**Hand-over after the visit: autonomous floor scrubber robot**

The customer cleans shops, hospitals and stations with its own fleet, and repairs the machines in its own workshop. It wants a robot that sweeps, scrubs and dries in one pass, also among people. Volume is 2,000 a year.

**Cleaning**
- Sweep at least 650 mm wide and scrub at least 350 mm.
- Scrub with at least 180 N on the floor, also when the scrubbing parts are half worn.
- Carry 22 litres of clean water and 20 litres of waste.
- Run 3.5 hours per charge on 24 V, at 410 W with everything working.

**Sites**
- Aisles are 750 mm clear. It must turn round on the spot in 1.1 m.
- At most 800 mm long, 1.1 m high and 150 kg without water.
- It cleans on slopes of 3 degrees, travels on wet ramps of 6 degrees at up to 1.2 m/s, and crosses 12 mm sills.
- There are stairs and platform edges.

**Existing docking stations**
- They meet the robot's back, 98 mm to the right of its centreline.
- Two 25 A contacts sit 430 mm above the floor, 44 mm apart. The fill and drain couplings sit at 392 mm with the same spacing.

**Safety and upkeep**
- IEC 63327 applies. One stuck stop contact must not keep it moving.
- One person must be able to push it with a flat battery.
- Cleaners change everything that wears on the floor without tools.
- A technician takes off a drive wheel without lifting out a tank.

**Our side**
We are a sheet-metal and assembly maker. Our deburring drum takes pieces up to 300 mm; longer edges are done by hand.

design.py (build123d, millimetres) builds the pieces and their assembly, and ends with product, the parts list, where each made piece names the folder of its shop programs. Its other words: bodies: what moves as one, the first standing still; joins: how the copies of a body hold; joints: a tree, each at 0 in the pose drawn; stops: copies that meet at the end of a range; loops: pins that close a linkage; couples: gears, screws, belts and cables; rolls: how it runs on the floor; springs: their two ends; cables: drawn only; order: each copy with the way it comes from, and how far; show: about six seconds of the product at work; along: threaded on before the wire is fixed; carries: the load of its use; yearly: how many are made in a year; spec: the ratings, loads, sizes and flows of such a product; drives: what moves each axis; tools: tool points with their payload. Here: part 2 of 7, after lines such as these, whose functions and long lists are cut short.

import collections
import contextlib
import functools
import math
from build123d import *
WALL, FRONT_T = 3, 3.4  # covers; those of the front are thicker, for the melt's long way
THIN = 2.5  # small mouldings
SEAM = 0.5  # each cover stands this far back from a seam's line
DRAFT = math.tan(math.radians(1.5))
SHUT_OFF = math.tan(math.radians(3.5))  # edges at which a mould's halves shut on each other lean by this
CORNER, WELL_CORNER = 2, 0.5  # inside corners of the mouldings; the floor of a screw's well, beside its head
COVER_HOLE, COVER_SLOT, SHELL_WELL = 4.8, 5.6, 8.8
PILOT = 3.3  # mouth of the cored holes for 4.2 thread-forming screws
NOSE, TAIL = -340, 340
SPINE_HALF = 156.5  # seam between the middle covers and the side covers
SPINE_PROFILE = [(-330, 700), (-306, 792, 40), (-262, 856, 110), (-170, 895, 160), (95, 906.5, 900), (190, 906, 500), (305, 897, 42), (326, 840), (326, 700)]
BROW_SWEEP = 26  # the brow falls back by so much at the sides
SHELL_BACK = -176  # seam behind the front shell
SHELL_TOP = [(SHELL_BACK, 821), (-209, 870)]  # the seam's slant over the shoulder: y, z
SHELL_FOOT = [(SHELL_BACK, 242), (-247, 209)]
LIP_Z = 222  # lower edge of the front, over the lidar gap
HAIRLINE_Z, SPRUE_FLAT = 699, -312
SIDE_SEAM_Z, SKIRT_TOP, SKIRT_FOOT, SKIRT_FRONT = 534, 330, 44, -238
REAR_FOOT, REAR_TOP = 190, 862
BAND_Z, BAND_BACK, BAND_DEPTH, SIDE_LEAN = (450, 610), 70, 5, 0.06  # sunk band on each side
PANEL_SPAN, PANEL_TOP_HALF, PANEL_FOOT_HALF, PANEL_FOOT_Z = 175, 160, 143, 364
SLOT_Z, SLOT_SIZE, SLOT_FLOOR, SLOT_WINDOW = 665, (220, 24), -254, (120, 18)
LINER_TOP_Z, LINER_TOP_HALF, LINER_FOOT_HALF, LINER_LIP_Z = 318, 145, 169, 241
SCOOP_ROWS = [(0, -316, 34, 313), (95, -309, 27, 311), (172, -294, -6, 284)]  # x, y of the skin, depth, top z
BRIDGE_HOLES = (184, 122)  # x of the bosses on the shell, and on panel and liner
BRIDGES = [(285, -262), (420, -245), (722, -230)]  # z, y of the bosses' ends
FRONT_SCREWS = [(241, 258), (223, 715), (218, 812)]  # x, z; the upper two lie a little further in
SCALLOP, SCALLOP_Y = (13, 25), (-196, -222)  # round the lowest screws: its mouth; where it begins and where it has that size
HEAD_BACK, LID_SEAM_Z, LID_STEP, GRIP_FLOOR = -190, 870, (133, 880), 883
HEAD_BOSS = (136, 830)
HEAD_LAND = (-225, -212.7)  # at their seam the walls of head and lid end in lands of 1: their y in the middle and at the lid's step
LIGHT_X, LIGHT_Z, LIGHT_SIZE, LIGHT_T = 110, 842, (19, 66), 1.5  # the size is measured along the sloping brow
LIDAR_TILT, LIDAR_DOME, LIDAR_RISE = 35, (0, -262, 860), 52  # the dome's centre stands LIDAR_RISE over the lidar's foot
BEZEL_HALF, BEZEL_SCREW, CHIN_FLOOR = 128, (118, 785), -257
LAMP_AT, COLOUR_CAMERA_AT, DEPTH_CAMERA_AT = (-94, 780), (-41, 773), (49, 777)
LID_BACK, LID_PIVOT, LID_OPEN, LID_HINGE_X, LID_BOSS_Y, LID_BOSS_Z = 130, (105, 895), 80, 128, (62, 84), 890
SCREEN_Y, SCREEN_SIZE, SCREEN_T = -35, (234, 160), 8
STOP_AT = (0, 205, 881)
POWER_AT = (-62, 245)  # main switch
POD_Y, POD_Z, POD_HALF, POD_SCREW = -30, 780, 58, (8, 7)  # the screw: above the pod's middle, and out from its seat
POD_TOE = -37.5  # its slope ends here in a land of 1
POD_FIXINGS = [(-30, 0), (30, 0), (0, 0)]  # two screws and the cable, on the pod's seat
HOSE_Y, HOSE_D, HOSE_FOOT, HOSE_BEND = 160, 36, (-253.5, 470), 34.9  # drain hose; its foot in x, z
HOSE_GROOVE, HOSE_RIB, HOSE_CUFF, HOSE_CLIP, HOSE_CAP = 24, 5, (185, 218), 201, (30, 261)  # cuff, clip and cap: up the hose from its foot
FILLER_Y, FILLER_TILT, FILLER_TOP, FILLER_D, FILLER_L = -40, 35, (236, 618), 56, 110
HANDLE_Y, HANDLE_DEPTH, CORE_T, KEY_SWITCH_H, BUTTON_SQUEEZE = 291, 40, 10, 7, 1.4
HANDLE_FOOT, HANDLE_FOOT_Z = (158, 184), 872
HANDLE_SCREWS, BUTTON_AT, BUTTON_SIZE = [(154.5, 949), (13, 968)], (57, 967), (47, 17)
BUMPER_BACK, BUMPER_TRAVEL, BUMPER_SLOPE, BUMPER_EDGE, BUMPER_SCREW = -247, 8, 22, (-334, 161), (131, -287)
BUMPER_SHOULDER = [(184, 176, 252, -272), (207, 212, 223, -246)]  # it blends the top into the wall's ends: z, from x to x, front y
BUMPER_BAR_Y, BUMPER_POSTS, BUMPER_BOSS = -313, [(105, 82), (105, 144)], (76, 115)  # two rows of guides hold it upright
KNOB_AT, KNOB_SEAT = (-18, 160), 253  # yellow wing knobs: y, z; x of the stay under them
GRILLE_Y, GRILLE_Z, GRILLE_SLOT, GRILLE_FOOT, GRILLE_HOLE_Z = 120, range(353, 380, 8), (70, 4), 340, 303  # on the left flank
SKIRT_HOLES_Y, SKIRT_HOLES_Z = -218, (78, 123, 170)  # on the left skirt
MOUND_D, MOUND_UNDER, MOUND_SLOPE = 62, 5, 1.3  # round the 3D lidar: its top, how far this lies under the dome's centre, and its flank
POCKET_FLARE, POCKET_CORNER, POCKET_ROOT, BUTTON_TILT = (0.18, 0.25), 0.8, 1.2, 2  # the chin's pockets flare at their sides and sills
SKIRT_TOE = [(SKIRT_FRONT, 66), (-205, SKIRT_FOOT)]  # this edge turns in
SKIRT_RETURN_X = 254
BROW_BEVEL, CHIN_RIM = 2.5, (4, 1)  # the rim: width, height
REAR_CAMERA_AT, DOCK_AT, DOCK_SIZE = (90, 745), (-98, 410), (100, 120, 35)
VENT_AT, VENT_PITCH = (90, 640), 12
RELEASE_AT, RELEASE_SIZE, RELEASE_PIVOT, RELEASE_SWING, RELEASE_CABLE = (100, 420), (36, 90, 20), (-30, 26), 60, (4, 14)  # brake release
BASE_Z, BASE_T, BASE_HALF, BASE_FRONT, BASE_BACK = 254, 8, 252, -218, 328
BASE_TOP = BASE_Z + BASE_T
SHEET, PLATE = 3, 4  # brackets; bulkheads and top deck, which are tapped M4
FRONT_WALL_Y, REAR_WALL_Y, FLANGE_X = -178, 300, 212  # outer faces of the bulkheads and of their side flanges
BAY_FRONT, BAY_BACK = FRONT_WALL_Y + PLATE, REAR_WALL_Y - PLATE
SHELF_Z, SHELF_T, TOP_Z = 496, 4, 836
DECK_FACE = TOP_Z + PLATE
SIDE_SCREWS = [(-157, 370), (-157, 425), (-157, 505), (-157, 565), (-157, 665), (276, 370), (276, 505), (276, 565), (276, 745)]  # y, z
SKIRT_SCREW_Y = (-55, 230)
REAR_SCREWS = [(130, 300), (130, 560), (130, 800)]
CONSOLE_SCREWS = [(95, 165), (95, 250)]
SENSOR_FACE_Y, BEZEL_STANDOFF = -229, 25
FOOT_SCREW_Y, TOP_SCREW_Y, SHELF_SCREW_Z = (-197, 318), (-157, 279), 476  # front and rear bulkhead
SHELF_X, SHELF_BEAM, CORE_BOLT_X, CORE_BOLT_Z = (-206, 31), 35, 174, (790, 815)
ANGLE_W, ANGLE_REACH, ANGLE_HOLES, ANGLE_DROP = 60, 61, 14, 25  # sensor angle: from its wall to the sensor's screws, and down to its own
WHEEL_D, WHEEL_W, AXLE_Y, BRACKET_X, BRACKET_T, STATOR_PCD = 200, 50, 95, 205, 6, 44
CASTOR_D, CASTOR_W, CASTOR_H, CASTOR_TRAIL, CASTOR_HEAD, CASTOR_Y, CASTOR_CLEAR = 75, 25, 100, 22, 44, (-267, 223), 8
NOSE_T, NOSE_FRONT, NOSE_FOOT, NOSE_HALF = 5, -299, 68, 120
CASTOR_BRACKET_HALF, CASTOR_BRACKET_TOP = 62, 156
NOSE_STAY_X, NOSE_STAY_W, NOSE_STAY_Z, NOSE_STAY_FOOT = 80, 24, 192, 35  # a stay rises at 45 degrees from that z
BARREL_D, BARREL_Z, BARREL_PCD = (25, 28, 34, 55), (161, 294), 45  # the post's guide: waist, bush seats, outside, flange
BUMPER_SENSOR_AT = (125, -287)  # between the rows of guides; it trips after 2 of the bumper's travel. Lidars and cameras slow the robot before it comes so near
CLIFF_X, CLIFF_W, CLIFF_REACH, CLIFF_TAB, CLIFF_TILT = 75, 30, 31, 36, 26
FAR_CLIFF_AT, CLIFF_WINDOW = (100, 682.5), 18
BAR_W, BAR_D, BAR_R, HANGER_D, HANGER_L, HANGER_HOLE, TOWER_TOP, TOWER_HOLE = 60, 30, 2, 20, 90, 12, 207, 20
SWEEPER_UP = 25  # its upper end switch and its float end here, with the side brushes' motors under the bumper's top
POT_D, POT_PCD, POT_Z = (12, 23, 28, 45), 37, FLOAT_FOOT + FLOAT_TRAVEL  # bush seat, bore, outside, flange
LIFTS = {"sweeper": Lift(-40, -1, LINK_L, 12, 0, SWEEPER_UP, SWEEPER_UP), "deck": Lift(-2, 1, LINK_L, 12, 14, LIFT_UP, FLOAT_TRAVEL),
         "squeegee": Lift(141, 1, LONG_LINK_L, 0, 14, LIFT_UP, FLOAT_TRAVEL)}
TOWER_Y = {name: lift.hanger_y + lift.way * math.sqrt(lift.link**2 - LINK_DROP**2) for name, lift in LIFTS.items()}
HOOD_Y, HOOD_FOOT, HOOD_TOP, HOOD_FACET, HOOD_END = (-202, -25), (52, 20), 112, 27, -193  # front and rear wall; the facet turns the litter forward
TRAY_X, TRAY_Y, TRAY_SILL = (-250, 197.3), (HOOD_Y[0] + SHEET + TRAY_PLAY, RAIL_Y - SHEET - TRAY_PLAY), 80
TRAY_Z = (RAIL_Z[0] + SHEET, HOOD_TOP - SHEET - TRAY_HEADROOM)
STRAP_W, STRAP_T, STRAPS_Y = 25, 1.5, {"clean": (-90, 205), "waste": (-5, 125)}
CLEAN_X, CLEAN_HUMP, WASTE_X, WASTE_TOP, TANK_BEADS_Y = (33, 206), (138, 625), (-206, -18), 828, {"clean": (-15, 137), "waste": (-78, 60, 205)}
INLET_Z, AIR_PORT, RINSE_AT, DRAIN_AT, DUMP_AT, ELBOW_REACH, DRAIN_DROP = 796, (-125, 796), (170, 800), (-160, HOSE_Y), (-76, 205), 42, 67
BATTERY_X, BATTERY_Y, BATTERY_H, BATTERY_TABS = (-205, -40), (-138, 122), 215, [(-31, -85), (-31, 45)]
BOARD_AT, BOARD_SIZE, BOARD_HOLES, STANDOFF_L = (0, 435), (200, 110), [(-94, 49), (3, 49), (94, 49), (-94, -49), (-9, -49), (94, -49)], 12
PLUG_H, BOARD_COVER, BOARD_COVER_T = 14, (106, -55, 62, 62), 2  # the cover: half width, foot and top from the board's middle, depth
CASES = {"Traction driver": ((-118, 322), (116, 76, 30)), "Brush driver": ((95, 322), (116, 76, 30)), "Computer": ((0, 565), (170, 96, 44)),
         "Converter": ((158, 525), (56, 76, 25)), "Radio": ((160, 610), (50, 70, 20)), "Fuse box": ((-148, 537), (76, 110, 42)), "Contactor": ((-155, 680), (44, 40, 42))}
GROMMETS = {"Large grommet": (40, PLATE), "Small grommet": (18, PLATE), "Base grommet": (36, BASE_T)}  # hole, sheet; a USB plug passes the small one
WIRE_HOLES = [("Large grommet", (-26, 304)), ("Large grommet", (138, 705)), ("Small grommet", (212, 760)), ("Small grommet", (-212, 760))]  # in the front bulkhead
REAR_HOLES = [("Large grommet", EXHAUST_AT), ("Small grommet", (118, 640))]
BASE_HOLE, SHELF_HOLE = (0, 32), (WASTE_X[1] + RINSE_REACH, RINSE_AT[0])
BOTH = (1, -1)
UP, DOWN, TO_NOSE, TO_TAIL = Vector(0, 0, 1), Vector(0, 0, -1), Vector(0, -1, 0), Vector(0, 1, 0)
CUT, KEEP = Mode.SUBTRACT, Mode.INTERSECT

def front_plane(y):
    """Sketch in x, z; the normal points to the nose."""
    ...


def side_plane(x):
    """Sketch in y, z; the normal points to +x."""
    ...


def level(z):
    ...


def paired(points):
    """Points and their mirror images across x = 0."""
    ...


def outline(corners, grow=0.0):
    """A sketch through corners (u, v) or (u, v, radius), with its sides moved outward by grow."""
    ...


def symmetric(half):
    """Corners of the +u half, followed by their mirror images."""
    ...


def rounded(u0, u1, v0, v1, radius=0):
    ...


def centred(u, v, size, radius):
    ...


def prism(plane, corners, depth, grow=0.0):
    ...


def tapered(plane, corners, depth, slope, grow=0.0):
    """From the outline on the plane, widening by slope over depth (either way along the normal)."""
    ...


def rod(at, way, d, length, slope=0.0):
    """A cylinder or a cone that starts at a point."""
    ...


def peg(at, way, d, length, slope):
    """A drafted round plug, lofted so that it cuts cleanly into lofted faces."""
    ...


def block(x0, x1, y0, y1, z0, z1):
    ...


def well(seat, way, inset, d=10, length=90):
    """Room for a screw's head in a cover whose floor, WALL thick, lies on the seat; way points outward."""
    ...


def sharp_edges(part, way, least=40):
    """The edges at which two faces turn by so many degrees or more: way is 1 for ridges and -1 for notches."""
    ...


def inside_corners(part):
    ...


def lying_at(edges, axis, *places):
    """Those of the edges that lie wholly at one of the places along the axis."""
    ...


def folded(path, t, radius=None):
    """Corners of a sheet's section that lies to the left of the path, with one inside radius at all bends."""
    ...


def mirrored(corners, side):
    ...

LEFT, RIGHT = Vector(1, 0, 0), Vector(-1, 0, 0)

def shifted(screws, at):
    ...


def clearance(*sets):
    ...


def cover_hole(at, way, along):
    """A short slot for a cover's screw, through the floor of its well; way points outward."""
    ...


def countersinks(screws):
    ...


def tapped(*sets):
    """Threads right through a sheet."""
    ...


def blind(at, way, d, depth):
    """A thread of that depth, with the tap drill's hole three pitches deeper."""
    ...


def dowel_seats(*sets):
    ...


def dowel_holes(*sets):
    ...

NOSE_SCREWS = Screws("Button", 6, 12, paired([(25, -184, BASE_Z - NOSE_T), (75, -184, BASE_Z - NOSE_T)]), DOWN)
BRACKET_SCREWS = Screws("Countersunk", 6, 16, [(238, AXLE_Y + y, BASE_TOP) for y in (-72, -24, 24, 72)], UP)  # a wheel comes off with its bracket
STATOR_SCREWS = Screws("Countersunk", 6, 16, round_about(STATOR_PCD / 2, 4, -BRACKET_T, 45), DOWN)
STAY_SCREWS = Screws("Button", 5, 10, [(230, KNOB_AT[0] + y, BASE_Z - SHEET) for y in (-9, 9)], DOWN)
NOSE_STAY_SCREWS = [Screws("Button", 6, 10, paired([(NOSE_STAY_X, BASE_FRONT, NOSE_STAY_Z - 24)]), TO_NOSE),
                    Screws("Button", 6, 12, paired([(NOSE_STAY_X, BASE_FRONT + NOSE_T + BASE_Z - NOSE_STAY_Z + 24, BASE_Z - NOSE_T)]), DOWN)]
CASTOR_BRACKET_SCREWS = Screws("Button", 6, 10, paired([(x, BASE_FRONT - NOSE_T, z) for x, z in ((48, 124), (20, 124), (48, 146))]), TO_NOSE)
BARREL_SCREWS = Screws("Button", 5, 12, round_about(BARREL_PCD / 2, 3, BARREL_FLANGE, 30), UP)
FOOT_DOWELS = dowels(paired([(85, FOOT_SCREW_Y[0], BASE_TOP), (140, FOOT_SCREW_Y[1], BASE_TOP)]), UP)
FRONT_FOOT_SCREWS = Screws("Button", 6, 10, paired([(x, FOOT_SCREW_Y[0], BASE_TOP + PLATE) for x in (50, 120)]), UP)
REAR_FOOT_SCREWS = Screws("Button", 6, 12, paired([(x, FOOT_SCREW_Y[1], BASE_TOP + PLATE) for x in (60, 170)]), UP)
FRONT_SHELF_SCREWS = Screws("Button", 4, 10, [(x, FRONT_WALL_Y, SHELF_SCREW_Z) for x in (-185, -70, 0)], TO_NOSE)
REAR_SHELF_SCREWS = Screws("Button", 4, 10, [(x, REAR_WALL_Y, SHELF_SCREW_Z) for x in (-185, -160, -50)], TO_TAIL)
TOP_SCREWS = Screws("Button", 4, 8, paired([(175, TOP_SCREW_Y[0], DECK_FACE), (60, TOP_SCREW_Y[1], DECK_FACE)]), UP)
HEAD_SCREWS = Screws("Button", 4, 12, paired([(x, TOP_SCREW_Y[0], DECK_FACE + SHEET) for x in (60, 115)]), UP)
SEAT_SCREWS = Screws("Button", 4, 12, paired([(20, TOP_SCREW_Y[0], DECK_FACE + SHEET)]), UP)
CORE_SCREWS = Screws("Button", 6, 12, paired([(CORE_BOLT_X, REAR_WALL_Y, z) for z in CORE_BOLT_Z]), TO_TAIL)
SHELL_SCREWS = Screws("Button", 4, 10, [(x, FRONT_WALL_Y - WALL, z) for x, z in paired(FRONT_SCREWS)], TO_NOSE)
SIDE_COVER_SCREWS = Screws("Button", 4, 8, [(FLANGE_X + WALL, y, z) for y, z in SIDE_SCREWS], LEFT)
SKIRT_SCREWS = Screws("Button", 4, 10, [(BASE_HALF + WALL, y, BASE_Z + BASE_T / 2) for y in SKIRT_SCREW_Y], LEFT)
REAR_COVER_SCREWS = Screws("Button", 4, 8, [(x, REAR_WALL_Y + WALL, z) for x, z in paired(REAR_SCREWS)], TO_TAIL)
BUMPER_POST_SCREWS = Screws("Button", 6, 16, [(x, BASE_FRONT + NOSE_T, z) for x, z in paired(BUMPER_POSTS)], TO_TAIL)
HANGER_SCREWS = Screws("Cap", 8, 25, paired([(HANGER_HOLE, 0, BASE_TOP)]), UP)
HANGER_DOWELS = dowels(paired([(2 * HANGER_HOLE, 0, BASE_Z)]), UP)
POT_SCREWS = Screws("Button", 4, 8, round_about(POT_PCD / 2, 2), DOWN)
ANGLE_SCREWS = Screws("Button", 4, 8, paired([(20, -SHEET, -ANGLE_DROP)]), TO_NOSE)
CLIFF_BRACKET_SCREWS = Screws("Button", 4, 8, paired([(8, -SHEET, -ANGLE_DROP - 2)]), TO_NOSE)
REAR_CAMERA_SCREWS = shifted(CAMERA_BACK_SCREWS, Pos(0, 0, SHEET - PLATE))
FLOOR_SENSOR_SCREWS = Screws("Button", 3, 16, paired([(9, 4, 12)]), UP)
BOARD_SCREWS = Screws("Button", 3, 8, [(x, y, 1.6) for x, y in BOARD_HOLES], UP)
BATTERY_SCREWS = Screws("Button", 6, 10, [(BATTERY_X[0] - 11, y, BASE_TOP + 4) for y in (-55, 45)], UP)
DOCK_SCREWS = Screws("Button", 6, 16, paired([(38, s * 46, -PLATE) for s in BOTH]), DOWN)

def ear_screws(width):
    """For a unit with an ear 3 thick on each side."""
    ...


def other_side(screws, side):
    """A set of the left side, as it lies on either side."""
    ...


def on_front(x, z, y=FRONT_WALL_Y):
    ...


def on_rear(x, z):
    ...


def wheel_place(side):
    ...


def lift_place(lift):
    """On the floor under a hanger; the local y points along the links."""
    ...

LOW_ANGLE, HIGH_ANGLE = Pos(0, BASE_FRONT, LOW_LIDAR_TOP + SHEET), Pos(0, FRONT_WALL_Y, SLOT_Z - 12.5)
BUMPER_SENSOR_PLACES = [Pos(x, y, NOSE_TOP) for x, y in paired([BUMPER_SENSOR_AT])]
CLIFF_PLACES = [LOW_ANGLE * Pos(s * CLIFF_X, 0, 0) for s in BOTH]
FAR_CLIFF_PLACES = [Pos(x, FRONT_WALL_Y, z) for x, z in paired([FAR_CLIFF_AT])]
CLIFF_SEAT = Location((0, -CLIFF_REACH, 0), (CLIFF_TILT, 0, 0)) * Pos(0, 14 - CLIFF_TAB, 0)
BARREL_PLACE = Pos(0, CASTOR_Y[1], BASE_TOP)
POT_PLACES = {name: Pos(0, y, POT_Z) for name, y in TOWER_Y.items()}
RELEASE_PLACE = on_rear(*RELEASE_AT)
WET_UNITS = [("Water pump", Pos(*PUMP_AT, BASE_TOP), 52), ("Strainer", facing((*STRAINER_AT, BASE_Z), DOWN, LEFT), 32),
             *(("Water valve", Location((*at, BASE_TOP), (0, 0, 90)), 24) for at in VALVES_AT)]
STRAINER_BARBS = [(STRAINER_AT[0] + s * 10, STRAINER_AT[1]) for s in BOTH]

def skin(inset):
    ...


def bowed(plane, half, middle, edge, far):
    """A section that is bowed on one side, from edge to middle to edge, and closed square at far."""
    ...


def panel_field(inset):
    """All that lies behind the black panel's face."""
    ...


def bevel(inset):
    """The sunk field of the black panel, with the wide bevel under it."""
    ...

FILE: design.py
def scoop(inset):
    """The hollow in the liner, with a low dome over the 2D lidar."""
    rings = []
    for x, y, depth, top in symmetric(SCOOP_ROWS[::-1]):
        profile = [(y - 26, LINER_LIP_Z - 14), (y + depth, LINER_LIP_Z + 0.55 * depth, 18), (y + depth, top - 0.6 * depth, 18), (y - 26, top + 16)]
        rings.append((side_plane(x) * outline(profile, inset)).outer_wire())
    return Solid.make_loft(rings).cut(Solid.make_sphere(110 - inset, Plane((0, -262, 156))))


def scallop(x, z, inset):
    """The oval mouth of a screw's well."""
    (start, full), rings = SCALLOP_Y, []
    for y in (start, full, 2 * full - start):
        wide, high = (4 + inset + (size / 2 - 4) * (y - start) / (full - start) for size in SCALLOP)
        rings.append(Wire([Edge.make_ellipse(wide, high + 0.1, Plane((x, y, z), x_dir=LEFT, z_dir=TO_NOSE), a, a + 120) for a in (10, 130, 250)]))
    return Solid.make_loft(rings)


@functools.cache
def front_form(inset):
    with BuildPart() as form:
        add(skin(inset))
        add(block(-290, 290, -350, -150 + inset, 190 - inset, 892 + inset), mode=KEEP)
        add(bevel(inset), mode=CUT)
        add(scoop(inset), mode=CUT)
        add(tapered(front_plane(SLOT_FLOOR + inset), centred(0, SLOT_Z, SLOT_SIZE, 11.5), 40, DRAFT, inset - 0.5), mode=CUT)
        add([well((x, FRONT_WALL_Y, z), TO_NOSE, inset, SHELL_WELL) for x, z in paired(FRONT_SCREWS)], mode=CUT)
        add([scallop(x, z, inset) for x, z in paired(FRONT_SCREWS[:1])], mode=CUT)
    return form.part


@functools.cache
def front_wall():
    with BuildPart() as wall:
        add(front_form(0))
        add(front_form(FRONT_T), mode=CUT)
    return wall.part


PANEL_EDGE = symmetric([(0, PANEL_FOOT_Z, 900), (PANEL_FOOT_HALF - 1, PANEL_FOOT_Z + 7, 36), (PANEL_TOP_HALF + 1, 900)])
LINER_EDGE = symmetric([(LINER_FOOT_HALF + 5, 202), (LINER_TOP_HALF, LINER_TOP_Z, 27)])
SHELL_EDGE = [(-360, LIP_Z), (-254, LIP_Z), *SHELL_FOOT[::-1], *SHELL_TOP, (-360, SHELL_TOP[1][1])]
CHIN_BASE = symmetric([(0, 747, 500), (157, 760, 70), (160.5, 930)])
CHIN_BROW = symmetric([(0, 800, 500), (151, 811, 60), (155, 930)])


def boss(end, way, mid_wall, d=7.5, pilot=PILOT):
    """A drafted screw boss from its free end into the middle of a cover's wall, cored down to that wall."""
    post = peg(end, way, d, 70, DRAFT / 2).intersect(mid_wall).solids().sort_by_distance(end)[0]
    reach = max((Vector(p) - Vector(end)).length for p, _ in post.find_intersection_points(Axis(end, way)))
    return post.cut(rod(end, way, pilot, reach - WALL / 2 - 0.6, -DRAFT / 2.8))


def hairline(under):
    return block(-250, 250, -320, -185, HAIRLINE_Z - 0.5, HAIRLINE_Z + 0.5).cut(under)


def make_front_shell():
    with BuildPart() as shell:
        add(front_wall())
        add(prism(side_plane(-300), SHELL_EDGE, 600, -SEAM), mode=KEEP)
        add([prism(front_plane(-150), edge, 220, SEAM / 2) for edge in (PANEL_EDGE, LINER_EDGE)], mode=CUT)
        fillet(inside_corners(shell.part).filter_by(lambda edge: edge.length > 50), WALL / 2)  # along the panel's field
        add(hairline(skin(0.5)), mode=CUT)
        add(block(-60, 60, NOSE, SPRUE_FLAT, LINER_TOP_Z - 5, LINER_TOP_Z + 10), mode=CUT)  # a flat 0.3 deep for the sprue
        add([boss((s * BRIDGE_HOLES[0], y, z), TO_NOSE, skin(WALL / 2)) for z, y in BRIDGES for s in BOTH])
        add([cover_hole((x, FRONT_WALL_Y, z), TO_NOSE, LEFT) for x, z in paired(FRONT_SCREWS[1:])], mode=CUT)
        add([rod((x, FRONT_WALL_Y + 1, z), TO_NOSE, COVER_SLOT, 6) for x, z in paired(FRONT_SCREWS[:1])], mode=CUT)  # the lowest two give both ways
    return shell.part


def make_front_panel():
    with BuildPart() as panel:
        add(front_wall())
        add(prism(front_plane(-150), CHIN_BASE, 220, 0.5 + CHIN_RIM[0]).intersect(panel_field(-CHIN_RIM[1]).cut(panel_field(1)).intersect(block(-146, 146, -350, -140, 700, 800)).solid()))
        add(prism(front_plane(-150), PANEL_EDGE, 220, -SEAM / 2), mode=KEEP)
        add([prism(front_plane(-150), CHIN_BASE, 220, 0.5), block(-200, 200, -350, -140, 830, 930)], mode=CUT)
        fillet(inside_corners(panel.part).filter_by_position(Axis.Z, SLOT_Z - SLOT_SIZE[1], SLOT_Z + SLOT_SIZE[1]), WALL / 2)
        add(prism(front_plane(-150), centred(0, SLOT_Z, SLOT_WINDOW, 3), 220), mode=CUT)
        add([rod((x, -150, SLOT_Z), TO_NOSE, CLIFF_WINDOW, 220) for x, _ in paired([FAR_CLIFF_AT])], mode=CUT)
        add(hairline(panel_field(0.5)), mode=CUT)
        add([boss((s * BRIDGE_HOLES[1], y, z), TO_NOSE, panel_field(WALL / 2)) for z, y in BRIDGES[1:] for s in BOTH])
    return panel.part


def make_recess_liner():
    z, y = BRIDGES[0]
    mid_wall = block(-150, 150, -310, -250, z - 10, z + 10).cut(scoop(WALL / 2))
    with BuildPart() as liner:
        add(front_wall())
        add(prism(front_plane(-150), LINER_EDGE, 220, -SEAM / 2), mode=KEEP)
        add(block(-200, 200, -350, -150, 190, LIP_Z + SEAM), mode=CUT)
        fillet(inside_corners(liner.part), CORNER)
        add([boss((s * BRIDGE_HOLES[1], y, z), TO_NOSE, mid_wall) for s in BOTH])
    return liner.part


@functools.cache
def spine(inset):
    wires = []
    for x in (-175, 0, 175):
        back = BROW_SWEEP * (x / SPINE_HALF) ** 2
        corners = [(c[0] + back * (c[0] < -200), *c[1:]) for c in SPINE_PROFILE]
        wires.append((side_plane(x) * outline(corners, -inset)).outer_wire())
    return Solid.make_loft(wires)


def chin(inset):
    """The head seen from the front: it narrows from the panel to the brow, fastest under the cameras."""
    rings = ((-170, CHIN_BASE, 0.5), (-264 + 0.5 * inset, CHIN_BASE, -1.5), (-310 + 0.5 * inset, CHIN_BROW, 0))
    return Solid.make_loft([(front_plane(y) * outline(corners, grow - inset)).outer_wire() for y, corners, grow in rings], ruled=True)


def lidar_plane():
    """The 3D lidar's foot; z is its axis."""
    up = Vector(0, -math.sin(math.radians(LIDAR_TILT)), math.cos(math.radians(LIDAR_TILT)))
    return Plane(Vector(LIDAR_DOME) - up * LIDAR_RISE, x_dir=(1, 0, 0), z_dir=up)


CHIN_POCKETS = [centred(*LAMP_AT, (23, 19), 9), centred(-35, COLOUR_CAMERA_AT[1], (46, 15), 7), centred(*DEPTH_CAMERA_AT, (90, 15), 6)]
CHIN_WINDOWS = [centred(*LAMP_AT, (16, 16), 7.9), centred(*COLOUR_CAMERA_AT, (13, 13), 6.4), centred(*DEPTH_CAMERA_AT, (80, 12), 5)]


def chin_pocket(corners, inset, depth=45):
    """It flares toward its sides and its sill."""
    (sides, sill), middle = POCKET_FLARE, Vector(sum(c[0] for c in corners), sum(c[1] for c in corners)) / len(corners)
    mouth = [(u + math.copysign(sides * depth, u - middle.X), v + depth * (0.05 if v > middle.Y else -sill), r + sides * depth / 2) for u, v, r in corners]
    return Solid.make_loft([(front_plane(CHIN_FLOOR + inset - t) * outline(ring, inset)).outer_wire() for t, ring in ((0, corners), (depth, mouth))], ruled=True)


def brow_edge(head, inset, back):
    """Where the brow meets the chin, as far back as that y; a bevel runs on from there up both sides."""
    faces = [spine(inset).shell(), chin(inset).shell()]
    return [edge for edge in head.edges() if edge.center().Y < back and all(face.distance_to(edge @ 0.5) < 0.01 for face in faces)]


@functools.cache
def head_form(inset):
    mound = lidar_plane().offset(LIDAR_RISE - MOUND_UNDER - inset)
    with BuildPart() as form:
        add(spine(inset))
        add(peg(mound.origin, -mound.z_dir, MOUND_D - inset, 24, MOUND_SLOPE))
        add(chin(inset), mode=KEEP)
        if not inset:
            chamfer(brow_edge(form.part, inset, -280), BROW_BEVEL)
        if inset == WALL:
            fillet(brow_edge(form.part, inset, HEAD_BACK), WALL / 2)
        add([chin_pocket(pocket, inset) for pocket in CHIN_POCKETS], mode=CUT)
        add([well((x, SENSOR_FACE_Y - BEZEL_STANDOFF, z), TO_NOSE, inset, 6.5, 60) for x, z in paired([BEZEL_SCREW])], mode=CUT)
    return form.part


@functools.cache
def head_wall():
    with BuildPart() as wall:
        add(head_form(0))
        add(head_form(WALL), mode=CUT)
    return wall.part


HEAD_EDGE = symmetric([(200, 700), (200, SHELL_TOP[1][1]), (SPINE_HALF, SHELL_TOP[1][1]), (SPINE_HALF, LID_STEP[1]), LID_STEP, (LID_STEP[0], LID_SEAM_Z)])
BEZEL_EDGE = symmetric([(0, 755.5, 500), (BEZEL_HALF - 27, 762, 40), (BEZEL_HALF, 777, 6), (BEZEL_HALF, 801, 5), (0, 792, 500)])
LIDAR_OPENING = rounded(-28, 28, LIDAR_DOME[2] - 26, 910, 27)


def light_window(side):
    return centred(side * LIGHT_X, LIGHT_Z - 3, (LIGHT_SIZE[0] - 7, 32), 5)


def make_head_cover():
    with BuildPart() as head:
        add(head_wall())
        add(prism(front_plane(HEAD_BACK), HEAD_EDGE, 150, -SEAM), mode=KEEP)
        add([prism(front_plane(-180), edge, 150, 0.05) for edge in (BEZEL_EDGE, LIDAR_OPENING, light_window(1), light_window(-1))], mode=CUT)
        extrude(Face(bowed(level(LID_SEAM_Z), LID_STEP[0] + SEAM, *HEAD_LAND, HEAD_BACK)), amount=WALL, both=True, mode=CUT)
        add([boss((x, SENSOR_FACE_Y, z), TO_NOSE, spine(WALL / 2)) for x, z in paired([HEAD_BOSS])])
    return head.part


def make_camera_bezel():
    with BuildPart() as bezel:
        add(head_wall())
        add(prism(front_plane(-180), BEZEL_EDGE, 150, -0.3), mode=KEEP)
        fillet(lying_at(inside_corners(bezel.part), Axis.Y, CHIN_FLOOR).filter_by_position(Axis.X, LAMP_AT[0] - 15, BEZEL_SCREW[0] - 15), POCKET_CORNER)
        widest = chin_pocket(CHIN_POCKETS[-1], WALL).shell()
        fillet(inside_corners(bezel.part).filter_by(lambda edge: widest.distance_to(edge @ 0.5) < 0.01), POCKET_ROOT)
        fillet(sharp_edges(bezel.part, 1, 130).filter_by_position(Axis.Z, 0, LAMP_AT[1]), WELL_CORNER)  # the wedge inside its lower rim
        add([prism(front_plane(CHIN_FLOOR + 5), window, 6) for window in CHIN_WINDOWS], mode=CUT)
        add([rod((x, CHIN_FLOOR + 5, z), TO_NOSE, 3.4, 6) for x, z in paired([BEZEL_SCREW])], mode=CUT)
    return bezel.part


def light_seat(side):
    """The brow's face under a light strip; y runs up it."""
    at, normal = min(spine(0).find_intersection_points(Axis((side * LIGHT_X, -400, LIGHT_Z), TO_TAIL)), key=lambda hit: hit[0].Y)
    return Plane(at, x_dir=normal.cross(Vector(1, 0, 0)).cross(normal), z_dir=normal)


def brow(side, inset):
    """The spine as a light strip on its seat sees it."""
    return light_seat(side).to_local_coords(spine(inset))


def light_strip(side):
    with BuildPart() as strip:
        extrude(level(-15) * outline(centred(0, 0, LIGHT_SIZE, 8)), amount=20)
        add(brow(side, -LIGHT_T), mode=KEEP)
        add(brow(side, 0), mode=CUT)
    return strip.part


def make_light_strip_left():
    return light_strip(1)


def make_light_strip_right():
    return light_strip(-1)


def flank(side, z, x):
    """A plane through (x, z) on one side that leans in as the side covers do; its normal points outward, its y upward."""
    return Plane((side * x, 0, z), x_dir=(0, side, 0), z_dir=(side, 0, SIDE_LEAN))


def pod_seat(side):
    return flank(side, POD_Z, 233.5).shift_origin((side * 233.5, POD_Y, POD_Z))


@functools.cache
def side_form(side, inset):
    way, low, high = (side, 0, 0), *BAND_Z
    band = [(side * u, v, r) for u, v, r in rounded(-230, BAND_BACK, 7, high - low - 4, 20)]
    with BuildPart() as form:
        add(skin(inset))
        add(block(side * (130 - inset), side * 300, -300 - inset, 360, 33 - inset / 2, 930), mode=KEEP)
        add(tapered(flank(side, low, 255 - BAND_DEPTH - inset), band, 20, 1, 0.41 * inset), mode=CUT)
        add(tapered(pod_seat(side).offset(-inset), rounded(-POD_HALF - 1, POD_HALF + 1, -41, 41, 6), 10, 1, 0.41 * inset), mode=CUT)
        wells = [well((-FLANGE_X, y, z), RIGHT, inset, 9) for y, z in SIDE_SCREWS]
        add([room.mirror(Plane.YZ) for room in wells] if side > 0 else wells, mode=CUT)
        add([well((side * BASE_HALF, y, BASE_Z + BASE_T / 2), way, inset, 9) for y in SKIRT_SCREW_Y], mode=CUT)
        add(well((side * KNOB_SEAT, *KNOB_AT), way, inset, 42), mode=CUT)
        if side > 0:
            add(tapered(side_plane(FLANGE_X - inset), rounded(FILLER_Y - 36, FILLER_Y + 36, 598, 690, 28), 60, 0.2, inset), mode=CUT)
        else:
            groove = rounded(-HOSE_Y - HOSE_GROOVE, -HOSE_Y + HOSE_GROOVE, -62, HOSE_CAP[1] + 14, 22)
            add(tapered(flank(side, HOSE_FOOT[1], -HOSE_FOOT[0] - HOSE_GROOVE - inset), groove, 45, 0.25, inset), mode=CUT)
    return form.part


UPPER_EDGE = [(SHELL_BACK, SIDE_SEAM_Z), (360, SIDE_SEAM_Z), (360, 930), (-250, 930), (-250, SHELL_TOP[1][1]), *SHELL_TOP[::-1]]
LOWER_EDGE = [SHELL_FOOT[0], (-90, SKIRT_TOP - 45), (10, SKIRT_TOP), (360, SKIRT_TOP), (360, SIDE_SEAM_Z), (SHELL_BACK, SIDE_SEAM_Z)]
SKIRT_EDGE = [SKIRT_TOE[0], (*SKIRT_TOE[1], 30), (168, SKIRT_FOOT, 12), (184, REAR_FOOT, 35), (360, REAR_FOOT), *LOWER_EDGE[3::-1], SHELL_FOOT[1], (SKIRT_FRONT, 196)]


@functools.cache
def side_wall(side):
    way = (side, 0, 0)
    with BuildPart() as wall:
        add(side_form(side, 0))
        add(side_form(side, WALL), mode=CUT)
        fillet(lying_at(inside_corners(wall.part), Axis.X, side * (FLANGE_X + WALL), side * (BASE_HALF + WALL)), WELL_CORNER)
        fillet(inside_corners(wall.part), CORNER)
        add([rod((side * (FLANGE_X - 1), y, z), way, 4.5, 5) for y, z in SIDE_SCREWS], mode=CUT)
        add([rod((side * (BASE_HALF - 1), y, BASE_Z + BASE_T / 2), way, 4.5, 5) for y in SKIRT_SCREW_Y], mode=CUT)
        add(rod((side * (KNOB_SEAT - 1), *KNOB_AT), way, 6.6, 5), mode=CUT)
        add([rod(pod_seat(side).from_local_coords((u, v, -5)), way, 4 if u else 14, 7) for u, v in POD_FIXINGS], mode=CUT)
    return wall.part


def handle_notch(side, grow=0.0):
    """It widens toward the middle of the robot, the way that the mould's core leaves."""
    end, half, reach = HANDLE_FOOT[1] + 1.5, HANDLE_DEPTH / 2 + 1, 50
    corners = [(end - reach, -half - reach * SHUT_OFF), (end, -half, 4), (end, half, 4), (end - reach, half + reach * SHUT_OFF)]
    return prism(level(855).shift_origin((0, HANDLE_Y, 855)), mirrored(corners, side), 80, grow)


def skirt_return(side):
    """A flange that turns in from the skirt's slanted lower front edge."""
    a, b = (Vector(*at) for at in SKIRT_TOE)
    along, inside = (b - a).normalized(), UP.cross(b - a).normalized()
    corners = [tuple(a + along * s + inside * t)[:2] for s, t in ((2, 1), (29, 1), (29, 3), (2, 3))]
    return tapered(side_plane(side * (SKIRT_RETURN_X)), corners, side * 25, DRAFT / 1.5).intersect(skin(WALL / 3)).solid()


def side_cover(side, edge, openings=()):
    with BuildPart() as cover:
        add(side_wall(side))
        add(prism(side_plane(side * (SPINE_HALF + SEAM)), edge, side * 150, -SEAM), mode=KEEP)
        if edge is UPPER_EDGE:
            add(handle_notch(side), mode=CUT)
        if edge is SKIRT_EDGE:
            add(skirt_return(side))
        for opening in openings:
            add(prism(side_plane(0), opening, side * 300), mode=CUT)
    return cover.part


def make_upper_side_left():
    return side_cover(1, UPPER_EDGE, [centred(FILLER_Y, 608, (FILLER_D + 4, 78), 26)])


def clip_seat():
    """The floor of the groove that the drain hose lies in, at the hose's clip."""
    floor = flank(-1, HOSE_FOOT[1], -HOSE_FOOT[0] - HOSE_GROOVE)
    return floor.shift_origin(floor.from_local_coords((-HOSE_Y, HOSE_CLIP)))


def make_upper_side_right():
    return side_cover(-1, UPPER_EDGE, [centred(HOSE_Y, clip_seat().origin.Z, (4, 4), 2)])


def make_lower_side_left():
    return side_cover(1, LOWER_EDGE, [*(centred(GRILLE_Y, z, GRILLE_SLOT, 1.9) for z in GRILLE_Z), centred(GRILLE_Y, GRILLE_FOOT, (20, 11), 3)])

def make_lower_side_right():
    """Its notch lies behind the drain hose, and lets it go on once the hose is clamped."""
    return side_cover(-1, LOWER_EDGE, [rounded(HOSE_Y - 20.5, HOSE_Y + 20.5, HOSE_FOOT[1] - 57, SIDE_SEAM_Z + 30, 18)])


def make_skirt_left():
    return side_cover(1, SKIRT_EDGE, [centred(GRILLE_Y, GRILLE_HOLE_Z, (14, 8), 3.9), *(centred(SKIRT_HOLES_Y, z, (6, 6), 2.9) for z in SKIRT_HOLES_Z)])


def make_skirt_right():
    """The tray comes out through its window at any height of the lift, and the roller with the sweeper down"""
    front, step_y, back, high, low = TRAY_Y[0] - 7, TRAY_Y[1] + 9, HOOD_Y[1] + 9, TRAY_Z[1] + SWEEPER_UP + 6, HOOD_TOP + 16
    return side_cover(-1, SKIRT_EDGE, [[(front, 20), (back, 20), (back, low, 10), (step_y, low, 6), (step_y, high, 10), (front, high, 10)]])


def bumper_top():
    """The bumper's sloping top; x runs across."""
    return Plane((0, *BUMPER_EDGE), x_dir=(1, 0, 0), z_dir=(0, -math.sin(math.radians(BUMPER_SLOPE)), math.cos(math.radians(BUMPER_SLOPE))))


def bumper_screws():
    return [bumper_top().from_local_coords((s * BUMPER_SCREW[0], (BUMPER_SCREW[1] - BUMPER_EDGE[0]) / math.cos(math.radians(BUMPER_SLOPE)))) for s in BOTH]


@functools.cache
def bumper_form(inset):
    plan = symmetric([(0, NOSE - 7.5, 900), (258, -315, 52), (264, -200)])
    rings = [(level(z) * outline(plan, grow - inset)).outer_wire() for z, grow in ((10 - inset, 0), (127 - 0.1 * inset, 0), (235, -20))]
    flanks = Solid.make_loft(rings, ruled=True)
    with BuildPart() as form:
        add(flanks)
        split(bisect_by=bumper_top().offset(-inset), keep=Keep.BOTTOM)
        if inset == WALL:
            fillet(form.faces().filter_by(bumper_top()).edges().filter_by_position(Axis.Y, NOSE, BUMPER_BACK), CORNER)
        add(prism(level(150), symmetric([(0, -263, 2000), (199, -256, 8), (232, -240), (232, -210)]), 95 + inset, -inset))
        if not inset:
            fillet(inside_corners(form.part).filter_by_position(Axis.Y, NOSE, BUMPER_BACK), CORNER)
        for side in BOTH:
            rings = [level(z - 1.2 * inset) * outline(mirrored([(x0 + 3, y), (x1 - 6, y), (x1, -225), (x0, -225)], side), -0.3 * inset) for z, x0, x1, y in BUMPER_SHOULDER]
            add(Solid.make_loft([ring.outer_wire() for ring in rings], ruled=True).intersect(flanks).solid())
    return form.part


def make_bumper(drilled=True):
    with BuildPart() as bumper:
        add(bumper_form(0))
        add(bumper_form(WALL), mode=CUT)
        add(prism(front_plane(BUMPER_BACK), symmetric([(0, 35, 1400), (275, 68), (275, LIP_Z - 2)]), 120), mode=KEEP)
        add(prism(front_plane(-200), rounded(-40, 40, 173, 240, 4), 150), mode=CUT)
        add([boss((x, BUMPER_BAR_Y, z), TO_NOSE, bumper_form(WALL / 2)) for x, z in paired([BUMPER_BOSS])])
        if drilled:
            add([rod(at + bumper_top().z_dir, -bumper_top().z_dir, 4.5, 5) for at in bumper_screws()], mode=CUT)
    return bumper.part


@functools.cache
def rear_form(inset):
    with BuildPart() as form:
        add(skin(inset))
        add(block(-185 - inset, 185 + inset, 275 - inset, 360, 150 - inset, 890 + inset), mode=KEEP)
        add([well((x, REAR_WALL_Y, z), TO_TAIL, inset, 9) for x, z in paired(REAR_SCREWS)], mode=CUT)
    return form.part


def make_rear_cover():
    windows = [centred(*REAR_CAMERA_AT, (84, 18), 6), centred(*DOCK_AT, (DOCK_SIZE[0] + 3, DOCK_SIZE[1] + 3), 3), centred(RELEASE_AT[0], RELEASE_AT[1] + 8, (50, 104), 10)]
    vents = [centred(VENT_AT[0], VENT_AT[1] + VENT_PITCH * k, (90, 5), 2.4) for k in range(6)]
    with BuildPart() as cover:
        add(rear_form(0))
        add(rear_form(WALL), mode=CUT)
        add(prism(front_plane(350), rounded(-SPINE_HALF, SPINE_HALF, REAR_FOOT, REAR_TOP), 56, -SEAM), mode=KEEP)
        fillet(inside_corners(cover.part).filter_by_position(Axis.Y, REAR_WALL_Y + 2 * WALL, TAIL), CORNER)  # the roots of the wells
        add([cover_hole((x, REAR_WALL_Y, z), TO_TAIL, UP) for x, z in paired(REAR_SCREWS[::2])], mode=CUT)
        add([rod((x, REAR_WALL_Y - 1, z), TO_TAIL, COVER_HOLE, 5) for x, z in paired(REAR_SCREWS[1:2])], mode=CUT)  # the middle two set its height
        add([prism(front_plane(350), opening, 35) for opening in windows + vents], mode=CUT)
    return cover.part


def top_plane(x, y):
    """The spine's face at a place where it runs straight."""
    (y0, z0), (y1, z1) = next((a[:2], b[:2]) for a, b in zip(SPINE_PROFILE, SPINE_PROFILE[1:]) if a[0] < y < b[0])
    return Plane((x, y, z0 + (z1 - z0) * (y - y0) / (y1 - y0)), x_dir=(1, 0, 0), z_dir=(0, z0 - z1, y1 - y0))


def screen_plane():
    return top_plane(0, SCREEN_Y)


@functools.cache
def top_form(inset):
    with BuildPart() as form:
        add(spine(inset))
        add(tapered(level(925), rounded(-SPINE_HALF + 2, SPINE_HALF - 2, -300, 360, 5), -95 - inset, DRAFT, -inset - 0.5), mode=KEEP)
        add(tapered(level(GRIP_FLOOR - inset), symmetric([(0, -168, 150), (43, -177, 6), (43, -192, 6)]), 18, 0.6, 0.57 * inset), mode=CUT)  # finger grip
        add(tapered(screen_plane().offset(-SCREEN_T - inset), centred(0, 0, SCREEN_SIZE, 6), 20, 0.09, inset + 0.3), mode=CUT)
        add(peg(Vector(STOP_AT) - (0, 0, inset), UP, 62 + 1.2 * inset, 35, 0.55), mode=CUT)
        add([well((x, y, DECK_FACE), UP, inset, 9) for x, y in paired(CONSOLE_SCREWS)], mode=CUT)
    return form.part


@functools.cache
def top_wall():
    with BuildPart() as wall:
        add(top_form(0))
        add(top_form(WALL), mode=CUT)
    return wall.part


LID_EDGE = [(-300, LID_SEAM_Z), (-205, LID_SEAM_Z), (-150, 882), (LID_BACK - 1, 890), (LID_BACK - 1, 930), (-300, 930)]
CONSOLE_EDGE = [(LID_BACK + 1, 890), (270, 886), (300, REAR_TOP), (360, REAR_TOP), (360, 930), (LID_BACK + 1, 930)]


def make_lid():
    with BuildPart() as lid:
        add(top_wall())
        add(prism(side_plane(-200), LID_EDGE, 400, -SEAM), mode=KEEP)
        add([block(s * (LID_STEP[0] - 1), s * 170, -300, HEAD_BACK + 1, 860, 900) for s in BOTH], mode=CUT)
        fillet(lying_at(inside_corners(lid.part), Axis.Z, GRIP_FLOOR), CORNER)
        fillet(inside_corners(lid.part).filter_by(lambda edge: abs(edge.tangent_at().Z) < 0.99), WALL / 2)
        extrude(Face(bowed(level(LID_SEAM_Z), LID_STEP[0], *(y - SEAM for y in HEAD_LAND), NOSE)), amount=WALL, both=True, mode=CUT)
        add(rod(screen_plane().from_local_coords((60, 60, -SCREEN_T - 5)), UP, 16, 7), mode=CUT)
        add([boss((s * LID_HINGE_X, y, LID_BOSS_Z), UP, spine(WALL / 2)) for s in BOTH for y in LID_BOSS_Y])
    return lid.part


def make_console():
    with BuildPart() as console:
        add(top_wall())
        add([prism(side_plane(-200), CONSOLE_EDGE, 400, -SEAM).fuse(block(-140, 140, LID_BACK + 10, 275, TOP_Z, 900))], mode=KEEP)
        fillet(lying_at(inside_corners(console.part), Axis.Z, DECK_FACE + WALL), WELL_CORNER)
        fillet(inside_corners(console.part), CORNER)
        add([rod((x, y, TOP_Z), UP, 4.5, 8) for x, y in paired(CONSOLE_SCREWS)], mode=CUT)
        add(rod(top_plane(*POWER_AT).origin + UP * 3, DOWN, 19.8, 9), mode=CUT)  # panel hole of a 19 mm button
        add(rod(Vector(STOP_AT) + UP, DOWN, 22.3, 5), mode=CUT)  # panel hole of a 22 mm button
    return console.part


POD_PROFILE = [(-54, -8), (13, 29, 8), (38, 7, 5), (40, -8)]  # up, out from the seat


@functools.cache
def pod_form(inset):
    """Built on its seat: x along the robot, y up, z outward."""
    with BuildPart() as form:
        add(prism(side_plane(-70), POD_PROFILE, 140, -inset))
        add(tapered(level(40), rounded(-POD_HALF + 0.7, POD_HALF - 0.7, -70, 70, 4), -50, DRAFT / 1.5, -inset), mode=KEEP)
    return form.part


def make_camera_pod(drilled=True):
    with BuildPart() as pod:
        add(pod_form(0))
        add(pod_form(THIN), mode=CUT)
        add(block(-70, 70, POD_TOE, 50, 0, 40), mode=KEEP)
        fillet(inside_corners(pod.part), THIN / 2)
        add(prism(level(0), rounded(-40, 40, -14, 2, 4), 40), mode=CUT)
        if drilled:
            add(rod((-70, *POD_SCREW), (1, 0, 0), 3.4, 140), mode=CUT)
    return pod.part


HANDLE_OUT = symmetric([(0, 994, 1100), (162, 980, 38), (HANDLE_FOOT[1], 897, 30), (HANDLE_FOOT[1], 850)])
HANDLE_IN = symmetric([(0, 956, 1100), (143, 947, 20), (HANDLE_FOOT[0], 897, 30), (HANDLE_FOOT[0], 830)])


@functools.cache
def handle_form(way, inset, splay=0.0):
    """One half of the hoop; way is the side of the parting in y. splay leans its flanks further: out at the rim, in at the shoulder."""
    half, plane = HANDLE_DEPTH / 2, front_plane(HANDLE_Y)
    steps = ((-3 - inset, 0.08 + splay), (half - 4 - 0.4 * inset, -0.4 - splay), (half - inset, -3.5 + 0.6 * inset))
    outer = [(plane.offset(-way * t) * outline(HANDLE_OUT, grow - inset)).outer_wire() for t, grow in steps]
    inner = [(plane.offset(-way * t) * outline(HANDLE_IN, inset - grow)).outer_wire() for t, grow in ((-9, 0.2 + splay), steps[1], (steps[2][0] + 1, steps[2][1] - 0.8))]
    with BuildPart() as form:
        add(Solid.make_loft(outer, ruled=True))
        add(Solid.make_loft(inner, ruled=True), mode=CUT)
        if way < 0:
            add([well((x, HANDLE_Y - CORE_T / 2, z), TO_NOSE, inset, 6, 20) for x, z in paired(HANDLE_SCREWS)], mode=CUT)
    return form.part


def button_place(side):
    """On the core's face; it leans with the hoop's crown."""
    return on_front(side * BUTTON_AT[0], BUTTON_AT[1], HANDLE_Y - CORE_T / 2) * Rot(0, 0, -side * BUTTON_TILT)


def make_handle_front():
    with BuildPart() as shell:
        add(handle_form(-1, 0))
        add(handle_form(-1, WALL), mode=CUT)
        add(block(-200, 200, HANDLE_Y - 30, HANDLE_Y, HANDLE_FOOT_Z, 1000), mode=KEEP)
        add([prism(Plane(button_place(side)).offset(7), centred(0, 0, BUTTON_SIZE, 4), 12, 0.2) for side in BOTH], mode=CUT)
        add([rod((x, HANDLE_Y, z), TO_NOSE, 3.4, 10) for x, z in paired(HANDLE_SCREWS)], mode=CUT)
    return shell.part


def make_handle_back():
    with BuildPart() as shell:
        add(handle_form(1, 0))
        add(handle_form(1, WALL), mode=CUT)
        add(block(-200, 200, HANDLE_Y, HANDLE_Y + 30, HANDLE_FOOT_Z, 1000), mode=KEEP)
        add([boss((x, HANDLE_Y + CORE_T / 2, z), TO_TAIL, handle_form(1, WALL / 2), 6, 2.3) for x, z in paired(HANDLE_SCREWS)])
    return shell.part


# ---------------------------------------------------------------- Frame
def strap_slots(tank, sides, width):
    """Beside a tank's long sides; each side is its x and the way that it faces."""
    return [centred(x + way * width / 2, y, (width, STRAP_W + 5), 2) for x, way in sides for y in STRAPS_Y[tank]]


def release_notch(z):
    """The brake release's two cables are laid into it from behind."""
    return prism(level(z), rounded(RELEASE_AT[0] - 9, RELEASE_AT[0] + 9, REAR_WALL_Y + RELEASE_CABLE[1] - 4, TAIL, 4), BASE_T)


def make_base_plate():
    edge = symmetric([(214, BASE_FRONT, 10), (229, -196, 10), (229, FRONT_WALL_Y), (BASE_HALF, FRONT_WALL_Y), (BASE_HALF, BASE_BACK, 45), (33, BASE_BACK, 4), (33, TOWER_Y["squeegee"] - 20, 4)])
    with BuildPart() as plate:
        extrude(level(BASE_Z) * outline(edge), amount=BASE_T)
        with BuildSketch(level(BASE_Z)):
            with Locations((0, TOWER_Y["sweeper"]), (0, TOWER_Y["deck"])):
                RectangleRounded(BAR_W + 6, BAR_D + 18, 6)  # the towers rise into these
            for points, d in (([BASE_HOLE], GROMMETS["Base grommet"][0]), ([(0, CASTOR_Y[1])], BARREL_D[2] + 0.3), (STRAINER_BARBS, 10)):
                with Locations(*points):
                    Circle(d / 2)
            add([outline(slot) for slot in strap_slots("clean", zip(CLEAN_X, (-1, 1)), BASE_T)])
        extrude(amount=BASE_T, mode=CUT)
        add([release_notch(BASE_Z), *dowel_seats(FOOT_DOWELS)], mode=CUT)
        for at in map(lift_place, LIFTS.values()):
            add([*clearance(shifted(HANGER_SCREWS, at)), *dowel_holes(shifted(HANGER_DOWELS, at))], mode=CUT)
        add(tapped(NOSE_SCREWS, NOSE_STAY_SCREWS[1], FRONT_FOOT_SCREWS, REAR_FOOT_SCREWS, BATTERY_SCREWS, shifted(BARREL_SCREWS, BARREL_PLACE)), mode=CUT)
        add([rod((x, y, BASE_TOP), DOWN, 6, BASE_T) for x, y in BATTERY_TABS], mode=CUT)
        for side in BOTH:
            screws = other_side(BRACKET_SCREWS, side)
            add([*clearance(screws), *countersinks(screws), *tapped(other_side(STAY_SCREWS, side))], mode=CUT)
        add(tapped(*(shifted(ear_screws(width), at) for _, at, width in WET_UNITS)), mode=CUT)
        add([blind((side * BASE_HALF, y, z), (-side, 0, 0), 4, 9) for _, y, z in SKIRT_SCREWS.seats for side in BOTH], mode=CUT)
        add([blind((x, FRONT_WALL_Y, z), TO_TAIL, 4, 9) for x, z in paired(FRONT_SCREWS[:1])], mode=CUT)
    return plate.part


def make_wheel_bracket():
    """Built on the wheel's axis, from the face that the hub motor stands on; x points down."""
    top, seats = WHEEL_D / 2 - BASE_Z, shifted(BRACKET_SCREWS, wheel_place(1).inverse())
    with BuildPart() as bracket:
        extrude(Plane.XZ * outline(folded([(top, BASE_HALF - BRACKET_X - BRACKET_T), (top, -BRACKET_T), (36, -BRACKET_T)], BRACKET_T, 8)), amount=85, both=True)
        add(prism(level(-10), [(top, -85), (top + 40, -85), (36, -30, 20), (36, 30, 20), (top + 40, 85), (top, 85)], 60), mode=KEEP)
        with BuildSketch(level(-BRACKET_T)):
            with Locations((-30, 0)):
                SlotCenterToCenter(60, 14)  # the motor's lead and the brake's release cable lie in this
        extrude(amount=BRACKET_T, mode=CUT)
        add([*tapped(seats), *clearance(STATOR_SCREWS), *countersinks(STATOR_SCREWS)], mode=CUT)
    return bracket.part


def make_nose_frame():
    behind = BASE_FRONT + NOSE_T
    with BuildPart() as frame:
        extrude(Plane.YZ * outline(folded([(behind, NOSE_FOOT), (behind, BASE_Z - NOSE_T), (-168, BASE_Z - NOSE_T)], NOSE_T)), amount=NOSE_HALF, both=True)
        add(prism(front_plane(-160), symmetric([(NOSE_HALF, NOSE_FOOT, 10), (NOSE_HALF, 160, 20), (100, 200, 20), (100, BASE_Z)]), 160), mode=KEEP)
        add([rod((x, behind, z), TO_NOSE, 14, NOSE_T) for x, z in paired([BUMPER_BOSS])], mode=CUT)  # for the driver
        add(clearance(NOSE_SCREWS, NOSE_STAY_SCREWS[0], BUMPER_POST_SCREWS), mode=CUT)
        add(tapped(CASTOR_BRACKET_SCREWS, shifted(ANGLE_SCREWS, LOW_ANGLE), *(shifted(CLIFF_BRACKET_SCREWS, at) for at in CLIFF_PLACES)), mode=CUT)
    return frame.part


def make_castor_bracket():
    """It stands on the front castor, and its two wings carry the bumper's sensors."""
    half, (x, y) = CASTOR_BRACKET_HALF, BUMPER_SENSOR_AT
    plan = symmetric([(x + 16, NOSE_FRONT, 4), (x + 16, y + 15, 6), (half, y + 25, 12), (half, BASE_FRONT)])
    with BuildPart() as bracket:
        extrude(Plane.YZ * outline(folded([(NOSE_FRONT, CASTOR_H), (BASE_FRONT, CASTOR_H), (BASE_FRONT, CASTOR_BRACKET_TOP)], NOSE_T)), amount=x + 16, both=True)
        add(prism(level(CASTOR_H), plan, CASTOR_BRACKET_TOP - CASTOR_H), mode=KEEP)
        add([rod((0, CASTOR_Y[0], CASTOR_H), UP, 10.5, NOSE_T), *clearance(CASTOR_BRACKET_SCREWS)], mode=CUT)
        add(tapped(*(shifted(FLOOR_SENSOR_SCREWS, at) for at in BUMPER_SENSOR_PLACES)), mode=CUT)
    return bracket.part


def make_nose_stay():
    """It leads a knock on the bumper into the base plate."""
    y = BASE_FRONT + NOSE_T
    knee, (front, top) = y + BASE_Z - NOSE_STAY_Z, (shifted(screws, Pos(-NOSE_STAY_X, 0, 0)) for screws in NOSE_STAY_SCREWS)
    with BuildPart() as stay:
        extrude(Plane.YZ * outline(folded([(knee + NOSE_STAY_FOOT, BASE_Z), (knee, BASE_Z), (y, NOSE_STAY_Z), (y, NOSE_STAY_Z - NOSE_STAY_FOOT)], NOSE_T)), amount=NOSE_STAY_W / 2, both=True)
        add([*tapped(front), *clearance(top)], mode=CUT)
    return stay.part


def make_cliff_bracket():
    tip = (Location((0, -CLIFF_REACH, 0), (CLIFF_TILT, 0, 0)) * Pos(0, -CLIFF_TAB, 0)).position
    with BuildPart() as bracket:
        extrude(Plane.YZ * outline(folded([(0, -ANGLE_DROP - 10), (0, 0), (-CLIFF_REACH, 0), (tip.Y, tip.Z)], SHEET)), amount=CLIFF_W / 2, both=True)
        add([*clearance(CLIFF_BRACKET_SCREWS), *tapped(shifted(FLOOR_SENSOR_SCREWS, CLIFF_SEAT))], mode=CUT)
    return bracket.part


def bulkhead_flanges(y, way, sides_z, top_half):
    """Flanges that turn toward the tanks from a bulkhead whose outer face lies at y."""
    top = folded([(y, TOP_Z - 20), (y, TOP_Z), (y + way * 33, TOP_Z)][::-way], PLATE)
    sides = [folded(mirrored([(FLANGE_X - 20, y), (FLANGE_X, y), (FLANGE_X, y + way * 36)], s)[::s * way], PLATE) for s in BOTH]
    return [prism(side_plane(-top_half), top, 2 * top_half), *(prism(level(sides_z[0]), side, sides_z[1] - sides_z[0]) for side in sides)]


def bulkhead_foot(y, way, x0, x1):
    """The flange that turns away from the tanks and stands on the base plate."""
    inner = y + way * PLATE
    return prism(side_plane(x0), folded([(y - way * 28, BASE_TOP), (inner, BASE_TOP), (inner, BASE_TOP + 20)][::way], PLATE), x1 - x0)


WEB_X, WEB_FOOT, WEB_TOP = FLANGE_X - 2 * PLATE - 1, BASE_TOP + 2 * PLATE + 1, TOP_Z - 2 * PLATE - 1


def side_screws(near):
    """The side covers' screws that go into the bulkhead near that y."""
    screws = SIDE_COVER_SCREWS._replace(seats=[seat for seat in SIDE_COVER_SCREWS.seats if abs(seat[1] - near) < 50])
    return [other_side(screws, side) for side in BOTH]


def make_front_bulkhead():
    web = symmetric([(WEB_X, WEB_FOOT), (WEB_X, 690, 4), (230, 702, 6), (230, 735), (225, 822, 6), (WEB_X, WEB_TOP)])
    with BuildPart() as wall:
        extrude(front_plane(BAY_FRONT) * outline(web), amount=PLATE)
        add([*bulkhead_flanges(FRONT_WALL_Y, 1, (340, 680), 190), bulkhead_foot(FRONT_WALL_Y, 1, -135, 135)])
        add([rod((x, BAY_FRONT, z), TO_NOSE, *GROMMETS[name]) for name, (x, z) in WIRE_HOLES], mode=CUT)
        add([rod(seat, TO_TAIL, 4.2, 20) for seat in shifted(BOARD_SCREWS, on_front(*BOARD_AT)).seats], mode=CUT)  # clinch standoffs
        add([*clearance(FRONT_FOOT_SCREWS, FRONT_SHELF_SCREWS), *dowel_holes(FOOT_DOWELS)], mode=CUT)
        add(tapped(SHELL_SCREWS, TOP_SCREWS, HEAD_SCREWS, SEAT_SCREWS, shifted(ANGLE_SCREWS, HIGH_ANGLE), *side_screws(FRONT_WALL_Y)), mode=CUT)
        add(tapped(*(shifted(CLIFF_BRACKET_SCREWS, at) for at in FAR_CLIFF_PLACES)), mode=CUT)
        add(tapped(shifted(ear_screws(2 * BOARD_COVER[0]), on_front(*BOARD_AT)), *(shifted(ear_screws(size[0]), on_front(*at)) for at, size in CASES.values())), mode=CUT)
    return wall.part


def make_rear_bulkhead():
    web = symmetric([(0, 720), (30, 720, 29), (30, WEB_FOOT), (WEB_X, WEB_FOOT), (WEB_X, WEB_TOP, 8)])[1:]
    with BuildPart() as wall:
        extrude(front_plane(REAR_WALL_Y) * outline(web), amount=PLATE)
        add([*bulkhead_flanges(REAR_WALL_Y, -1, (345, 765), 135), *(bulkhead_foot(REAR_WALL_Y, -1, x, x + 155) for x in (-195, 40))])
        with BuildSketch(front_plane(REAR_WALL_Y)):
            with Locations(DOCK_AT):
                RectangleRounded(74, 70, 8)
            for name, at in REAR_HOLES:
                with Locations(at):
                    Circle(GROMMETS[name][0] / 2)
            with Locations(REAR_CAMERA_AT):
                Circle(7)
        extrude(amount=PLATE, mode=CUT)
        add([*clearance(REAR_FOOT_SCREWS, REAR_SHELF_SCREWS, CORE_SCREWS), *dowel_holes(FOOT_DOWELS), release_notch(BASE_TOP)], mode=CUT)
        add(clearance(shifted(DOCK_SCREWS, on_rear(*DOCK_AT)), shifted(REAR_CAMERA_SCREWS, on_rear(*REAR_CAMERA_AT))), mode=CUT)
        add(tapped(REAR_COVER_SCREWS, TOP_SCREWS, shifted(ear_screws(RELEASE_SIZE[0]), RELEASE_PLACE), *side_screws(REAR_WALL_Y)), mode=CUT)
    return wall.part


def make_shelf():
    """It carries the waste tank and the upper ends of the three actuators."""
    (x0, x1), top, zone, lip = SHELF_X, SHELF_Z + SHELF_T, 2 * SHELF_T + 1, SHELF_SCREW_Z - 9
    with BuildPart() as shelf:
        extrude(level(SHELF_Z) * outline(rounded(x0, x1 - zone, BAY_FRONT + zone, BAY_BACK - zone)), amount=SHELF_T)
        add(prism(side_plane(x0 + 6), folded([(BAY_FRONT + 20, top), (BAY_FRONT, top), (BAY_FRONT, lip)], SHELF_T), 215))
        add(prism(side_plane(x0 + 6), folded([(BAY_BACK, lip), (BAY_BACK, top), (BAY_BACK - 20, top)], SHELF_T), 160))
        add(prism(front_plane(274), folded([(x1, SHELF_Z - SHELF_BEAM), (x1, top), (x1 - 20, top)], SHELF_T), 432))
        with BuildSketch(level(SHELF_Z)):
            for points, d in (([(0, y) for y in TOWER_Y.values()], POT_D[2] + 0.3), ([DUMP_AT], 40), ([SHELF_HOLE], GROMMETS["Small grommet"][0])):
                with Locations(*points):
                    Circle(d / 2)
            with Locations((x0, DRAIN_AT[1])):
                RectangleRounded(2 * (DRAIN_AT[0] + 26 - x0), 52, 16)
            add([outline(slot) for slot in strap_slots("waste", [(WASTE_X[1], 1)], 6)])
        extrude(amount=SHELF_T, mode=CUT)
        add(tapped(FRONT_SHELF_SCREWS, REAR_SHELF_SCREWS, *(shifted(POT_SCREWS, at) for at in POT_PLACES.values())), mode=CUT)
    return shelf.part
